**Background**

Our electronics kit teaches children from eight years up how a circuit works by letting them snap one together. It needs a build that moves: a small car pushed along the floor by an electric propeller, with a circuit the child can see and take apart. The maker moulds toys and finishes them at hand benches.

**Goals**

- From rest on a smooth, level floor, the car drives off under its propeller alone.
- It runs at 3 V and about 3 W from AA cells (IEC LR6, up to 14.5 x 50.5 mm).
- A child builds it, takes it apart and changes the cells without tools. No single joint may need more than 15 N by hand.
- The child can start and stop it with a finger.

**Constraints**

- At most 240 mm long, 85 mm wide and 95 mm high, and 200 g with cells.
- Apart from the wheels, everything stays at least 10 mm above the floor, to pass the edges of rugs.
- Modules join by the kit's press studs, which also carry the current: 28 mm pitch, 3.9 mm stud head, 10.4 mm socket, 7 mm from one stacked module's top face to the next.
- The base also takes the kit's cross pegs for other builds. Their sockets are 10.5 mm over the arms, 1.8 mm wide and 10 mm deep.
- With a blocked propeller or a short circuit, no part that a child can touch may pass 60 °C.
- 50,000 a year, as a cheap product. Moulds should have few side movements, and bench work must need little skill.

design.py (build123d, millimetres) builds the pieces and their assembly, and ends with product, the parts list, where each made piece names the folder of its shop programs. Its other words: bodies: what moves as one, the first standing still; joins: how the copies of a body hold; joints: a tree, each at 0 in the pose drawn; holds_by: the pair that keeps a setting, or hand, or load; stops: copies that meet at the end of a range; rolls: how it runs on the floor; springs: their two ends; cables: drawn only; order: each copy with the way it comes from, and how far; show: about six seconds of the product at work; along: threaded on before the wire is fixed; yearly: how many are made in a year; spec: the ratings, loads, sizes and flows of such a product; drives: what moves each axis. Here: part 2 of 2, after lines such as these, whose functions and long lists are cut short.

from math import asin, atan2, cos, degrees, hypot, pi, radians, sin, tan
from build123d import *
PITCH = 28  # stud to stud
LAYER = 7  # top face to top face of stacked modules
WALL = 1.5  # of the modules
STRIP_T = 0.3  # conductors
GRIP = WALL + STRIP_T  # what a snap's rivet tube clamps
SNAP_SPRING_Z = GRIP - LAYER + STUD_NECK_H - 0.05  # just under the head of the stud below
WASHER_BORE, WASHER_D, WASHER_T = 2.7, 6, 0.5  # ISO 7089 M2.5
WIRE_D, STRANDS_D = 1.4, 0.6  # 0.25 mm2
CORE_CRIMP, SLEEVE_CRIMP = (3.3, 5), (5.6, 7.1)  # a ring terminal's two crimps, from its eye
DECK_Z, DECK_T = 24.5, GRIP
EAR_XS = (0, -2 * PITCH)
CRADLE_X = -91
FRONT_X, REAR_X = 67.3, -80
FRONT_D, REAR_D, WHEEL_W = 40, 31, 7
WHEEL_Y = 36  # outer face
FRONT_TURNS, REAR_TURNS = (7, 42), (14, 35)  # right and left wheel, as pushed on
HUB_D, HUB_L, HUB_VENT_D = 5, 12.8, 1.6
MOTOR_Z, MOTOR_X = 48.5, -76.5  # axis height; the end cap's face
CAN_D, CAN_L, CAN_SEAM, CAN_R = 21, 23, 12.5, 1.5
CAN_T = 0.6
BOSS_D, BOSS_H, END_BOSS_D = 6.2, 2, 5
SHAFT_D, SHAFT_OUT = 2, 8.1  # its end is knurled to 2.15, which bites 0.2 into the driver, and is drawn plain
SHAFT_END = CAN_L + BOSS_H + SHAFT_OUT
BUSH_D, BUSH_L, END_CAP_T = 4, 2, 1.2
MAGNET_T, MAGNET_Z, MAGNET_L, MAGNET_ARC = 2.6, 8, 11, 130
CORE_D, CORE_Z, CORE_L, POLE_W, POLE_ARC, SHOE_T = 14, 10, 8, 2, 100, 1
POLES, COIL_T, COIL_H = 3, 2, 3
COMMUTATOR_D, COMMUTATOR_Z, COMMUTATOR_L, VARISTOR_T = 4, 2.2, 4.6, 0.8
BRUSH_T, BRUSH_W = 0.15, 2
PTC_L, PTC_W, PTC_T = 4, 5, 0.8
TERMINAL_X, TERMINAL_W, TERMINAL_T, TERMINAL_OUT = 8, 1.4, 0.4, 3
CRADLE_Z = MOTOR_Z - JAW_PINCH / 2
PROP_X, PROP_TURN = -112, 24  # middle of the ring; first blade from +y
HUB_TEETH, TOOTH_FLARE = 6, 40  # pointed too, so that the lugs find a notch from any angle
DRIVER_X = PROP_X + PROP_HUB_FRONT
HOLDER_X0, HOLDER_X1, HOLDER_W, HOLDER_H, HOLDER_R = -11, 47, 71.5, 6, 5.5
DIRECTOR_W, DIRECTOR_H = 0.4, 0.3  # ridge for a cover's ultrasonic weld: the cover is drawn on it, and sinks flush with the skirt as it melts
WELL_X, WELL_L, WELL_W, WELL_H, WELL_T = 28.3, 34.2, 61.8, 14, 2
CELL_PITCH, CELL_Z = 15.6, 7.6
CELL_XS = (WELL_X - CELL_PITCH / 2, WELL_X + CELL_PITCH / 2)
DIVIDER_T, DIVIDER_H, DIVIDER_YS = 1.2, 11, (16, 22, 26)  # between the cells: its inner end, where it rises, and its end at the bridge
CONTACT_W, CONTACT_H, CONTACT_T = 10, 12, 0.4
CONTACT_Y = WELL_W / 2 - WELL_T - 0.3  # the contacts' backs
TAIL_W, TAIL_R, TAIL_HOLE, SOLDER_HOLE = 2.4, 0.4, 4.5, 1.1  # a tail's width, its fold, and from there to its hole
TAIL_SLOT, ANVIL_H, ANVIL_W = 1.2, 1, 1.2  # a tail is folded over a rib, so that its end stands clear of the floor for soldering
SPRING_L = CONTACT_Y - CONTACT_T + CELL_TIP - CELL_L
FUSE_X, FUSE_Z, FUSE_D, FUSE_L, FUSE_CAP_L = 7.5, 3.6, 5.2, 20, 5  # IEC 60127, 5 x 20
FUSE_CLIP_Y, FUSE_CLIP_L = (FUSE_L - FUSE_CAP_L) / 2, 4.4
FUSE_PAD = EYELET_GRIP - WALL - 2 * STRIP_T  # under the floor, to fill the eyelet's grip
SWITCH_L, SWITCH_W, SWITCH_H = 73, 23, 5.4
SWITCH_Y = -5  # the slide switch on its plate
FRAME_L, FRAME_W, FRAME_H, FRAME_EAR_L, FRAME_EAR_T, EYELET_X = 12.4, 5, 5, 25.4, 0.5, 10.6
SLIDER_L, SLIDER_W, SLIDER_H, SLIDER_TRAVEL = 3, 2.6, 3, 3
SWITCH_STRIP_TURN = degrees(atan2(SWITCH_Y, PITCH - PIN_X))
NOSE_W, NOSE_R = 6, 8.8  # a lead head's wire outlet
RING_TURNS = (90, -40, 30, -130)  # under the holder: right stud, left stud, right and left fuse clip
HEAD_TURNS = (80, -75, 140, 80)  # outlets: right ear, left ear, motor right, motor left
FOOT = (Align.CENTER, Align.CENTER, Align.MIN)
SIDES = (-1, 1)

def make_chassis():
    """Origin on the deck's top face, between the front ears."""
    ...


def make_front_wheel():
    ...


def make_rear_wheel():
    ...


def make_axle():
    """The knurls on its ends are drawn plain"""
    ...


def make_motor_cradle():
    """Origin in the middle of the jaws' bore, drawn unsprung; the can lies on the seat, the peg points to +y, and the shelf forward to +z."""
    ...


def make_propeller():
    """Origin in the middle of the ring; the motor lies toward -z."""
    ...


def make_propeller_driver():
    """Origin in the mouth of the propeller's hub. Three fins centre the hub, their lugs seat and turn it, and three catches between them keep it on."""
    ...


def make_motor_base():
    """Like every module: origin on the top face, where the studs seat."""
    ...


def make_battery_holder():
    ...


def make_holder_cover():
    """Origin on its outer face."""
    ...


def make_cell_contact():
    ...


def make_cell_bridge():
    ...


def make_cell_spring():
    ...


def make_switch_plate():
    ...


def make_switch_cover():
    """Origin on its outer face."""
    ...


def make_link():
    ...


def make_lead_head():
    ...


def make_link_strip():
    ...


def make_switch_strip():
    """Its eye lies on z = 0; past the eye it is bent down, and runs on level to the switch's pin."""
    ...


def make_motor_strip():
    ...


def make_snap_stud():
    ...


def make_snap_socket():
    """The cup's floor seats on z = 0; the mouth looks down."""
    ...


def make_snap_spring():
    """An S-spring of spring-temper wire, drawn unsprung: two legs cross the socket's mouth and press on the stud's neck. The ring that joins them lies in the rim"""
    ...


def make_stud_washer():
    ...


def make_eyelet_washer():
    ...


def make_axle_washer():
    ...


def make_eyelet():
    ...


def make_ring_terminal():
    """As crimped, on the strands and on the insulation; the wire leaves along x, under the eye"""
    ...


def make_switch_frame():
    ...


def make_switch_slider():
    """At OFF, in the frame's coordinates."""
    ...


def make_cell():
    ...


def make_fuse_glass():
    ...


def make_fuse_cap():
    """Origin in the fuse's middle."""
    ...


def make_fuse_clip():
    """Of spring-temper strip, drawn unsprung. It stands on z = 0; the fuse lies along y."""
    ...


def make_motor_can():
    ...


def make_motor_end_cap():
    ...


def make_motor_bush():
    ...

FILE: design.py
def make_motor_brush():
    """A terminal with its leaf, which lies on the commutator."""
    slope = degrees(asin((COMMUTATOR_D + BRUSH_T) / 2 / TERMINAL_X))
    with BuildPart() as brush:
        with Locations((TERMINAL_X, 0, -TERMINAL_OUT)):
            Box(TERMINAL_T, TERMINAL_W, TERMINAL_OUT + COMMUTATOR_Z + 3, align=FOOT)
        with Locations(Location((TERMINAL_X, 0, COMMUTATOR_Z + 1), (0, 0, -slope))):
            Box(TERMINAL_X + 1, BRUSH_T, BRUSH_W, align=(Align.MAX, Align.CENTER, Align.MIN))
    return brush.part


def make_motor_thermistor():
    """The PTC chip in the end cap, in series with one brush, where the winding warms it"""
    with BuildPart() as chip:
        with Locations((TERMINAL_X - TERMINAL_T / 2, 0, END_CAP_T)):
            Box(PTC_L, PTC_W, PTC_T, align=(Align.MAX, Align.CENTER, Align.MIN))
    return chip.part


def make_motor_magnet():
    with BuildPart() as magnet:
        with BuildSketch(Plane.XZ):
            with Locations((CAN_D / 2 - CAN_T, MAGNET_Z)):
                Rectangle(MAGNET_T, MAGNET_L, align=(Align.MAX, Align.MIN))
        revolve(axis=Axis.Z, revolution_arc=MAGNET_ARC)
    return magnet.part


def make_motor_rotor():
    """Shaft, two thrust collars and the laminated three-pole core."""
    with BuildPart() as rotor:
        with Locations((0, 0, -BUSH_L)):
            Cylinder(SHAFT_D / 2, SHAFT_END + BUSH_L, align=FOOT)
        chamfer(rotor.edges().filter_by(GeomType.CIRCLE), 0.2)
        with Locations((0, 0, 0.1), (0, 0, CAN_L + BOSS_H - BUSH_L - 1.1)):
            Cylinder(BUSH_D / 2 - 0.3, 1, align=FOOT)
        with BuildSketch(Plane.XY.offset(CORE_Z)):
            Circle(CORE_D / 2)
            Circle(CORE_D / 2 - SHOE_T, mode=Mode.SUBTRACT)
            with PolarLocations(CORE_D / 2, POLES, 180 / POLES):
                Rectangle(3 * SHOE_T, CORE_D * sin(radians(180 / POLES - POLE_ARC / 2)), mode=Mode.SUBTRACT)
            Circle(SHAFT_D)
            with PolarLocations(0, POLES):
                Rectangle(CORE_D / 2 - SHOE_T / 2, POLE_W, align=(Align.MIN, Align.CENTER))
        extrude(amount=CORE_L)
    return rotor.part


def make_motor_winding():
    """Three coils, their ends soldered to the commutator's risers behind the ring varistor."""
    riser = COMMUTATOR_Z + COMMUTATOR_L
    with BuildPart() as winding:
        with Locations((0, 0, COMMUTATOR_Z)):
            Cylinder(COMMUTATOR_D / 2, COMMUTATOR_L, align=FOOT)
        with PolarLocations(COMMUTATOR_D / 2, POLES):  # gaps between the segments
            Box(0.6, 0.3, 2 * riser, mode=Mode.SUBTRACT)
        with Locations((0, 0, riser)):
            Cylinder(COMMUTATOR_D, VARISTOR_T, align=FOOT)
        Hole(SHAFT_D / 2)
        for pole in PolarLocations(0, POLES).locations:
            with BuildSketch(Plane(pole * Plane.YZ.offset(SHAFT_D + 0.1).location)):
                with Locations((0, CORE_Z + CORE_L / 2)):
                    RectangleRounded(POLE_W + 2 * COIL_T, CORE_L + 2 * COIL_T, COIL_T)
                    Rectangle(POLE_W, CORE_L, mode=Mode.SUBTRACT)
            extrude(amount=COIL_H)
            with Locations(*[pole * Pos(COMMUTATOR_D - 1, s * POLE_W / 2, riser) for s in SIDES]):
                Cylinder(0.2, CORE_Z - COIL_T / 2 - riser, align=FOOT)
    return winding.part


# Where everything sits

def rearward(x, y=0.0, turn=0.0):
    """On the motor's axis or beside it, z to the rear and x to the left."""
    return Plane((x, y, MOTOR_Z), x_dir=(0, 1, 0), z_dir=(-1, 0, 0)).location * Rot(0, 0, turn)


def outward(x, y, z, turn=0.0):
    """On an axle, z away from the car's middle."""
    return Plane((x, y, z), x_dir=(cos(radians(turn)), 0, sin(radians(turn))), z_dir=(0, 1 if y > 0 else -1, 0)).location


def across(x, y, z, way):
    """In the holder, z along y the given way."""
    return HOLDER * Plane((x, y, z), x_dir=(-way, 0, 0), z_dir=(0, way, 0)).location


AXLES = ((FRONT_X, FRONT_D / 2), (REAR_X, REAR_D / 2))
HOLDER = Pos(0, 0, DECK_Z + LAYER)
SWITCH = Pos(-PITCH, -PITCH, DECK_Z + 2 * LAYER)
LINK = Pos(-PITCH, PITCH, DECK_Z + 2 * LAYER)
MOTOR = rearward(MOTOR_X)
HEADS = [*[Pos(EAR_XS[1], s * PITCH, DECK_Z + LAYER) * Rot(0, 0, turn) for s, turn in zip(SIDES, HEAD_TURNS)],
         *[rearward(MOTOR_X - LAYER, s * PITCH, turn) for s, turn in zip(SIDES, HEAD_TURNS[2:])]]
DECK_SEATS = [Pos(x, s * PITCH, DECK_Z) for x in EAR_XS for s in SIDES]
HOLDER_SEATS = [HOLDER * Pos(0, s * PITCH) for s in SIDES]
SWITCH_SEATS = [SWITCH * Pos(s * PITCH, 0) for s in SIDES]
LINK_SEATS = [LINK * Pos(k * PITCH, 0) for k in (-1, 0, 1)]
MOTOR_SEATS = [MOTOR * Pos(s * PITCH, 0) for s in SIDES]
SEATS = [*HOLDER_SEATS, *LINK_SEATS, *MOTOR_SEATS, *HEADS, *SWITCH_SEATS]
SOCKETS = [seat * Pos(0, 0, -GRIP) for seat in SEATS]
EYELET_SEATS = [SWITCH * Pos(s * EYELET_X, SWITCH_Y) for s in SIDES]
FUSE_SEATS = [HOLDER * Pos(FUSE_X, s * FUSE_CLIP_Y) for s in SIDES]
TERMINALS = [seat * Pos(0, 0, -GRIP) * Rot(0, 0, turn) for seat, turn in (*[(head, 0) for head in HEADS], *zip((*HOLDER_SEATS, *[seat * Pos(0, 0, -FUSE_PAD) for seat in FUSE_SEATS]), RING_TURNS))]
CONTACTS = [across(x, CONTACT_Y, 0, -1) for x in CELL_XS]
SPRINGS = [across(x, s * (CONTACT_Y - CONTACT_T), CELL_Z, -s) for x, s in zip(CELL_XS, SIDES)]

if __name__ == "__main__":
    front_wheel, rear_wheel, axle, axle_washer = make_front_wheel(), make_rear_wheel(), make_axle(), make_axle_washer()
    snap_stud, socket, snap_spring, stud_washer = make_snap_stud(), make_snap_socket(), make_snap_spring(), make_stud_washer()
    head, terminal, eyelet, motor_strip, switch_strip = make_lead_head(), make_ring_terminal(), make_eyelet(), make_motor_strip(), make_switch_strip()
    cell, cell_contact, cell_spring, fuse_clip, fuse_cap = make_cell(), make_cell_contact(), make_cell_spring(), make_fuse_clip(), make_fuse_cap()
    bush, brush, magnet, eyelet_washer = make_motor_bush(), make_motor_brush(), make_motor_magnet(), make_eyelet_washer()
    assembly = Compound(children=[
        Pos(0, 0, DECK_Z) * make_chassis(),  # Chassis-1
        *[Location((x, 0, z), (90, 0, 0)) * axle for x, z in AXLES],  # Axle
        *[outward(x, s * (WHEEL_Y - HUB_L - WASHER_T), z) * axle_washer for x, z in AXLES for s in SIDES],  # Axle washer
        *[outward(FRONT_X, s * WHEEL_Y, FRONT_D / 2, turn) * front_wheel for s, turn in zip(SIDES, FRONT_TURNS)],  # Front wheel
        *[outward(REAR_X, s * WHEEL_Y, REAR_D / 2, turn) * rear_wheel for s, turn in zip(SIDES, REAR_TURNS)],  # Rear wheel
        Pos(0, 0, CRADLE_Z - MOTOR_Z) * rearward(CRADLE_X) * Rot(0, 180, 0) * make_motor_cradle(),  # Motor cradle-1
        MOTOR * make_motor_base(),  # Motor base-1
        *[seat * Pos(0, 0, -GRIP) * Rot(0, 0, 90 + 90 * s) * motor_strip for s, seat in zip(SIDES, MOTOR_SEATS)],  # Motor strip
        MOTOR * make_motor_can(),  # Motor can-1
        MOTOR * make_motor_end_cap(),  # Motor end cap-1
        *[MOTOR * Pos(0, 0, z) * bush for z in (-BUSH_L, CAN_L + BOSS_H - BUSH_L)],  # Motor bush
        *[MOTOR * Rot(0, 0, 90 - 90 * s) * brush for s in SIDES],  # Motor brush
        *[MOTOR * Rot(0, 0, 90 * s - MAGNET_ARC / 2) * magnet for s in SIDES],  # Motor magnet
        MOTOR * make_motor_thermistor(),  # Motor thermistor-1
        MOTOR * make_motor_rotor(),  # Motor rotor-1
        MOTOR * make_motor_winding(),  # Motor winding-1
        rearward(DRIVER_X, 0, 180 / HUB_TEETH - PROP_TURN) * make_propeller_driver(),  # Propeller driver-1
        rearward(PROP_X, 0, -PROP_TURN) * make_propeller(),  # Propeller-1
        HOLDER * make_battery_holder(),  # Battery holder-1
        HOLDER * Pos(0, 0, -HOLDER_H - DIRECTOR_H) * make_holder_cover(),  # Holder cover-1
        *[place * cell_contact for place in CONTACTS],  # Cell contact
        across(WELL_X, -CONTACT_Y, 0, 1) * make_cell_bridge(),  # Cell bridge-1
        *[place * cell_spring for place in SPRINGS],  # Cell spring
        *[place * Pos(0, 0, SPRING_L) * cell for place in SPRINGS],  # Cell
        *[seat * fuse_clip for seat in FUSE_SEATS],  # Fuse clip
        across(FUSE_X, 0, FUSE_Z, 1) * make_fuse_glass(),  # Fuse glass-1
        *[across(FUSE_X, 0, FUSE_Z, s) * fuse_cap for s in SIDES],  # Fuse cap
        SWITCH * make_switch_plate(),  # Switch plate-1
        SWITCH * Pos(0, 0, -SWITCH_H - DIRECTOR_H) * make_switch_cover(),  # Switch cover-1
        *[seat * Pos(0, 0, -GRIP) * Rot(0, 0, 90 + s * (90 - SWITCH_STRIP_TURN)) * switch_strip for s, seat in zip(SIDES, SWITCH_SEATS)],  # Switch strip
        SWITCH * Pos(0, SWITCH_Y) * make_switch_frame(),  # Slide switch-1
        SWITCH * Pos(0, SWITCH_Y) * make_switch_slider(),  # Switch slider-1
        *[seat * Pos(0, 0, -WALL - WASHER_T) * eyelet_washer for seat in EYELET_SEATS],  # Eyelet washer
        *[seat * Pos(0, 0, FRAME_EAR_T) * eyelet for seat in EYELET_SEATS],  # Eyelet
        *[seat * Pos(0, 0, STRIP_T) * eyelet for seat in FUSE_SEATS],  # Eyelet
        LINK * make_link(),  # Link-1
        LINK_SEATS[0] * Pos(0, 0, -GRIP) * make_link_strip(),  # Link strip-1
        *[place * head for place in HEADS],  # Lead head
        *[place * terminal for place in TERMINALS],  # Ring terminal
        *[seat * snap_stud for seat in (*SEATS, *DECK_SEATS)],  # Snap stud
        *[place * socket for place in SOCKETS],  # Snap socket
        *[place * Pos(0, 0, SNAP_SPRING_Z) * snap_spring for place in SOCKETS],  # Snap spring
        *[seat * Pos(0, 0, -DECK_T - WASHER_T) * stud_washer for seat in DECK_SEATS],  # Stud washer
    ])


def made(name, material, finish, **more):
    return {name: {"folder": name.lower().replace(" ", "_"), "material": material, "finish": finish, **more}}


def bought(name, what, material, finish, grams, **more):
    return {name: {"bought": what, "material": material, "finish": finish, "grams": grams, **more}}


def copies(name, *numbers):
    return [f"{name}-{n}" for n in numbers]


def point(place, x=0.0, y=0.0, z=0.0):
    return [round(v, 2) for v in (place * Pos(x, y, z)).position]


def way(place, x=0.0, y=0.0, z=0.0):
    return [round(b - a, 2) for a, b in zip(point(place), point(place, x, y, z))]


BLUE, RED, GREEN = "#1f4290 plastic", "#d0101c plastic", "#12984e plastic"
DC_MOTOR = "brushed DC motor 140 size, 21 x 25, 3 V 1.65 W, 14700 rpm, knurled shaft, with ring varistor suppression and built-in PTC cut-out, hold 1.35 A"
SLIDE_SWITCH = "slide switch SPST 3 A, with detent and mounting ears"
FUSE = "glass fuse 5 x 20, T 1.25 A"
SPRING_SOCKET = "press stud 10 mm, spring socket"
ROTOR = ["Motor rotor-1", "Motor winding-1"]
STATOR = ["Motor can-1", "Motor end cap-1", *copies("Motor bush", 1, 2), *copies("Motor brush", 1, 2), *copies("Motor magnet", 1, 2), "Motor thermistor-1"]
STUDS = copies("Snap stud", *range(1, len(SEATS) + 1))  # one for each socket
MODULES = [*copies("Battery holder", 1, 1), *copies("Link", 1, 1, 1), *copies("Motor base", 1, 1), *copies("Lead head", 1, 2, 3, 4), *copies("Switch plate", 1, 1)]
DECK_STUDS = copies("Snap stud", *range(len(SEATS) + 1, len(SEATS) + len(DECK_SEATS) + 1))
SNAPPED = {1: DECK_STUDS[0], 2: DECK_STUDS[1], 8: DECK_STUDS[2], 9: DECK_STUDS[3], 10: STUDS[5], 11: STUDS[6], 12: STUDS[7], 13: STUDS[0], 3: STUDS[8], 5: STUDS[1]}  # socket: the stud in it
UP, DOWN, LEFT, RIGHT, FORE, AFT = [0, 0, 1], [0, 0, -1], [0, 1, 0], [0, -1, 0], [1, 0, 0], [-1, 0, 0]


def put(names, side=None, travel=20):
    return {"put": names if isinstance(names, list) else [names], **({"from": side, "travel": travel} if side else {})}


def snaps(numbers, top=UP):
    """Sockets from below, then their studs through the module, rolled over."""
    under = [-v for v in top]
    return [*[put([f"Snap socket-{n}", f"Snap spring-{n}"], under) for n in numbers], put([STUDS[n - 1] for n in numbers], top)]


def lead(ear, motor, between):
    """A lead from a head on an ear to a head on the motor; each end is crimped in its terminal, which holds 30 N against the snap's 8 N."""
    ends = [[["frame", point(HEADS[k], x, 0, -GRIP - WIRE_D / 2), way(HEADS[k], s)] for x in (SLEEVE_CRIMP[0], NOSE_R + 0.6)[::s]] for k, s in ((ear, 1), (motor, -1))]
    return {"d": WIRE_D, "finish": "#2f6fd0 plastic", "through": [*ends[0], *[["frame", *p] for p in between], *ends[1]]}


def hookup(finish, *stations):
    """A wire under the holder's floor; each station is a point and its way."""
    return {"d": WIRE_D, "finish": finish, "through": [["frame", *station] for station in stations]}


def at_terminal(n, s):
    """Out of a terminal's crimp (1), or into it (-1)."""
    return [(point(TERMINALS[n - 1], x, 0, -WIRE_D / 2), way(TERMINALS[n - 1], s)) for x in (SLEEVE_CRIMP[0], SLEEVE_CRIMP[1] + 0.5)[::s]]


def at_contact(n):
    return point(CONTACTS[n - 1], 0, -WALL - ANVIL_H - CONTACT_T - WIRE_D / 2, CONTACT_T + TAIL_R + TAIL_HOLE), RIGHT


product = {
    "name": "Electronics kit propeller car (toy)",
    "yearly": 50000,
    "pieces": {
        **made("Chassis", "ABS", BLUE),
        **made("Motor cradle", "ABS", BLUE, flexible=True),  # only its jaws and prongs spring, the post is rigid
        **made("Front wheel", "PP", "#2450a0 plastic"),
        **made("Rear wheel", "PP", "#2450a0 plastic"),
        **made("Axle", "cold-heading steel C10C", "nickel"),
        **made("Propeller", "PP", RED),
        **made("Propeller driver", "acetal (POM)", "#8c1414 plastic"),
        **made("Motor base", "PC", "clear"),
        **made("Motor strip", "brass C260", "nickel"),
        **made("Battery holder", "ABS", RED),
        **made("Holder cover", "ABS", RED),
        **made("Cell contact", "brass C260", "nickel", set=True),
        **made("Cell bridge", "brass C260", "nickel", set=True),
        **made("Cell spring", "spring steel", "nickel"),
        **made("Switch plate", "ABS", GREEN),
        **made("Switch cover", "ABS", GREEN),
        **made("Switch strip", "brass C260", "nickel"),
        **made("Link", "ABS", BLUE),
        **made("Link strip", "brass C260", "nickel"),
        **made("Lead head", "ABS", BLUE),
        **bought("Motor can", DC_MOTOR, "steel", "#c9c3a0 zinc steel", 6.4),
        **bought("Motor end cap", DC_MOTOR, "PA6", "#b8b4ac plastic", 0.8),
        **bought("Motor bush", DC_MOTOR, "sintered bronze", "bronze", 0.13),
        **bought("Motor brush", DC_MOTOR, "phosphor bronze", "tin", 0.06),
        **bought("Motor magnet", DC_MOTOR, "ferrite", "dark grey paint", 2.9),
        **bought("Motor thermistor", DC_MOTOR, "HDPE", "dark grey paint", 0.05),  # carbon-filled, between two foils
        **bought("Motor rotor", DC_MOTOR, "steel", "steel", 4),
        **bought("Motor winding", DC_MOTOR, "copper", "copper", 2.5),
        **bought("Slide switch", SLIDE_SWITCH, "steel", "nickel", 1.1),
        **bought("Switch slider", SLIDE_SWITCH, "acetal (POM)", "black plastic", 0.1),
        **bought("Fuse glass", FUSE, "glass", "clear", 0.3),
        **bought("Fuse cap", FUSE, "brass", "nickel", 0.2),
        **bought("Fuse clip", "fuse clip for 5 x 20, rivet mount", "phosphor bronze", "nickel", 0.15, flexible=True),
        **bought("Snap stud", "press stud 10 mm, stud with rivet tube for 2.3 mm", "brass", "nickel", 0.35, set=True),
        **bought("Snap socket", SPRING_SOCKET, "brass", "nickel", 0.55),
        **bought("Snap spring", SPRING_SOCKET, "phosphor bronze", "nickel", 0.07, flexible=True),
        **bought("Eyelet", "tubular rivet 2.5 x 0.3 x 4, DIN 7340, brass, grips 2.5", "brass", "brass", 0.07, set=True),
        **bought("Ring terminal", "open-barrel ring terminal M2.5, 0.25 mm2, with insulation crimp", "brass", "tin", 0.12),
        "Axle washer": {"bought": "NYLON M2.5", "finish": "#d8c030 plastic"},
        "Eyelet washer": {"bought": "ISO7089 M2.5"},
        "Stud washer": {"bought": "ISO7089 M2.5"},
        "Cell": {"bought": "CELL AA", "finish": "#1a1a1a plastic", "grams": 23},
    },
    "bodies": {  # the axle washers are loose, and captive between hub and flange
        "frame": ["Chassis-1"],
        "front axle": ["Axle-1", *copies("Front wheel", 1, 2), *copies("Axle washer", 1, 2)],
        "rear axle": ["Axle-2", *copies("Rear wheel", 1, 2), *copies("Axle washer", 3, 4)],
        "propeller": [*ROTOR, "Propeller driver-1", "Propeller-1"],
        "slider": ["Switch slider-1"],
    },
    "joins": [
        *[[name, "Axle-1", "press"] for name in copies("Front wheel", 1, 2)],  # on the knurls
        *[[name, "Axle-2", "press"] for name in copies("Rear wheel", 1, 2)],
        ["Motor cradle-1", "Chassis-1", "snap"],
        ["Motor can-1", "Motor cradle-1", "clamp"],  # the sprung jaws keep the can on its seat
        ["Motor base-1", "Motor cradle-1", "snap"],  # the barb takes a bump or a lead's push, the shelf a pull, and the post's walls the twist
        ["Motor can-1", "Motor base-1", "glue"],  # epoxy in the collar, with the end cap on the base's floor
        *[[f"Motor strip-{n}", f"Motor brush-{n}", "solder"] for n in (1, 2)],
        ["Propeller driver-1", "Motor rotor-1", "press"],  # on the shaft's knurl
        ["Propeller-1", "Propeller driver-1", "snap"],  # on at about 5 N, off at about 10 N; the lugs turn it
        ["Holder cover-1", "Battery holder-1", "weld"],  # both ultrasonic
        ["Switch cover-1", "Switch plate-1", "weld"],
        *[[name, "Battery holder-1", "stake"] for name in (*copies("Cell contact", 1, 2), "Cell bridge-1")],  # their tails are folded over, not upset
        ["Cell spring-1", "Cell bridge-1", "solder"],
        ["Cell spring-2", "Cell contact-2", "solder"],
        *[[name, "Battery holder-1", "snap"] for name in copies("Cell", 1, 2)],  # on its saddles, under two lips
        *[[f"Fuse cap-{n}", f"Fuse clip-{n}", "snap"] for n in (1, 2)],
        *[[name, "Slide switch-1", "solder"] for name in copies("Switch strip", 1, 2)],
        *[[f"Eyelet-{n}", other, "stake"] for n in (1, 2) for other in ("Switch plate-1", f"Eyelet washer-{n}")],
        *[[f"Eyelet-{n}", other, "stake"] for n in (3, 4) for other in ("Battery holder-1", f"Ring terminal-{n + 4}")],
        *[[name, f"Snap socket-{n}", "stake"] for n, name in enumerate(STUDS, 1)],
        *[[name, module, "stake"] for name, module in zip(STUDS, MODULES)],
        *[[STUDS[k], f"Ring terminal-{n}", "stake"] for n, k in enumerate((7, 8, 9, 10, 0, 1), 1)],  # on the lead heads and the holder
        *[[name, other, "stake"] for n, name in enumerate(DECK_STUDS, 1) for other in ("Chassis-1", f"Stud washer-{n}")],
        *[[f"Snap spring-{n}", name, "snap"] for n, name in SNAPPED.items()],  # they part at 8 N, and a lead head swivels on its one stud against friction
    ],
    "joints": [
        {"name": "propeller", "type": "hinge", "on": "frame", "moves": "propeller", "at": point(MOTOR, z=CAN_L / 2), "axis": FORE},
        {"name": "front axle", "type": "hinge", "on": "frame", "moves": "front axle", "at": [FRONT_X, 0, FRONT_D / 2], "axis": LEFT},
        {"name": "rear axle", "type": "hinge", "on": "frame", "moves": "rear axle", "at": [REAR_X, 0, REAR_D / 2], "axis": LEFT},
        {"name": "switch", "type": "slide", "on": "frame", "moves": "slider", "at": point(SWITCH, 0, SWITCH_Y, FRAME_H), "axis": FORE, "range": [0, SLIDER_TRAVEL], "holds_by": ["Switch slider-1", "Slide switch-1"]},  # by the switch's own detent
    ],
    "stops": [{"joint": "switch", "at": at, "between": ["Switch slider-1", "Slide switch-1"]} for at in (0, SLIDER_TRAVEL)],
    "springs": [{"copy": f"Cell spring-{n}", "from": ["frame", point(place)], "to": ["frame", point(place, z=SPRING_L)]} for n, place in enumerate(SPRINGS, 1)],
    # Direct drive. On the two cells it settles at 7700 rpm, where the propeller takes 1.4 mN m and gives 0.09 N, against 0.04 N of rolling drag.
    # The peak is the motor's own at a firm 3 V; the cells give half of it.
    "drives": [{"joint": "propeller", "by": ["Motor can-1", "Motor rotor-1"], "rated": 0.0014, "peak": 0.0064, "speed": 7700 * 6}],
    "rolls": {"along": FORE, "wheels": [["front axle", "Front wheel-1"], ["rear axle", "Rear wheel-1"]]},
    # One rail: 3 V from two AA cells in series, 1 A at work, 2 A stalled, 5 A shorted. There is no driver, sensor or brake.
    # The 1.25 A fuse clears a short. A stall is cut by the motor's PTC: at work it is at 40 C and holds 1.1 A; a stalled winding
    # warms it, and by 70 C (the can is then under 55 C) it trips at 1.65 A or less. It passes 0.2 A until the switch is opened.
    # Rear cell's plus - red wire - right fuse clip - fuse - red wire - right stud - slide switch (the only stop) - right lead - motor
    # - left lead - link - left stud - black wire - front cell's spring. All wires are 0.25 mm2.
    "cables": [
        lead(0, 2, [([-56, -7, 31], [-0.5, 0.8, 0.2]), ([-67, -3.6, 34], [-1, 0, 0]), ([-75, -9, 34], [-0.3, -1, 0]), ([-76.5, -21, 35], [-0.1, -1, 0.1]), ([-78, -32, 34], [-0.25, -1, 0]), ([-80.5, -36.9, 38.8], [-0.25, 0, 1])]),
        lead(1, 3, [([-52, 9, 28], [-0.2, -1, 0]), ([-58, -1, 27.5], [-0.8, -0.6, 0]), ([-68, -6.5, 27.5], [-1, -0.1, 0]), ([-78, -2, 28], [-0.3, 1, 0]), ([-81, 14, 29], [0, 1, 0.1]), ([-81, 26, 33], [0, 1, 0.7])]),
        hookup("red plastic", at_contact(1), (point(HOLDER, CELL_XS[0], FUSE_CLIP_Y, -WALL - ANVIL_H - CONTACT_T - WIRE_D / 2), RIGHT), *at_terminal(7, -1)),
        hookup("red plastic", *at_terminal(8, 1), *at_terminal(5, -1)),
        hookup("black plastic", at_contact(2), *[(point(HOLDER, x, DIVIDER_YS[0], -WALL - WIRE_D / 2), AFT) for x in (WELL_X, CELL_XS[0] - 2)], *at_terminal(6, -1)),
    ],
    "order": [  # each wire is crimped in its terminals before they are riveted, and two are soldered to the contacts' tails before the holder's cover goes on
        put("Chassis-1"),
        put(copies("Stud washer", 1, 2, 3, 4), DOWN),
        put(DECK_STUDS, UP),
        put(copies("Axle", 1, 2), RIGHT, 70),
        put(copies("Axle washer", 1, 3), RIGHT), put(copies("Axle washer", 2, 4), LEFT),
        put(["Front wheel-1", "Rear wheel-1"], RIGHT), put(["Front wheel-2", "Rear wheel-2"], LEFT),
        put("Motor cradle-1", UP),
        {"group": "bridge", "steps": [put("Cell bridge-1"), put("Cell spring-1", LEFT)]},
        {"group": "minus contact", "steps": [put("Cell contact-2"), put("Cell spring-2", RIGHT)]},
        {"group": "holder", "steps": [
            put("Battery holder-1"), put("@bridge", UP), put("@minus contact", UP), put("Cell contact-1", UP),
            put(copies("Fuse clip", 1, 2), UP), put(copies("Ring terminal", 5, 6, 7, 8), DOWN), put(copies("Eyelet", 3, 4), UP),
            *snaps((1, 2)), put("Holder cover-1", DOWN), put(["Fuse glass-1", *copies("Fuse cap", 1, 2)], UP)]},
        {"group": "motor module", "steps": [
            put("Motor base-1"), put(copies("Motor strip", 1, 2), FORE), *snaps((6, 7), AFT),
            put([*STATOR, *ROTOR], AFT), put("Propeller driver-1", AFT)]},
        put("@motor module", FORE, 32),
        put("@holder", UP),
        *[step for n, top in ((1, UP), (2, UP), (3, AFT), (4, AFT)) for step in (
            {"group": f"head {n}", "steps": [put(f"Lead head-{n}"), put(f"Ring terminal-{n}", [-v for v in top]), *snaps((n + 7,), top)]},
            put(f"@head {n}", top, 10))],
        put("Propeller-1", AFT),
        {"group": "switch module", "steps": [
            put("Switch plate-1"), put(["Slide switch-1", "Switch slider-1"], UP), put(copies("Eyelet washer", 1, 2), DOWN), put(copies("Eyelet", 1, 2), UP),
            put(copies("Switch strip", 1, 2), DOWN), *snaps((12, 13)), put("Switch cover-1", DOWN)]},
        put("@switch module", UP),
        {"group": "link", "steps": [put("Link-1"), put("Link strip-1", DOWN), *snaps((3, 4, 5))]},
        put("@link", UP),
        put(copies("Cell", 1, 2), UP),
    ],
    "show": [
        {"move": {"switch": SLIDER_TRAVEL}, "seconds": 0.6},
        {"move": {"propeller": 720}, "seconds": 1},
        {"move": {"propeller": 4320, "roll": 400}, "seconds": 3.8, "steady": True},
        {"move": {"switch": 0}, "seconds": 0.6},
    ],
    "spec": {
        "grams": 175,
        "volts": 3, "watts": 3,
    },
}
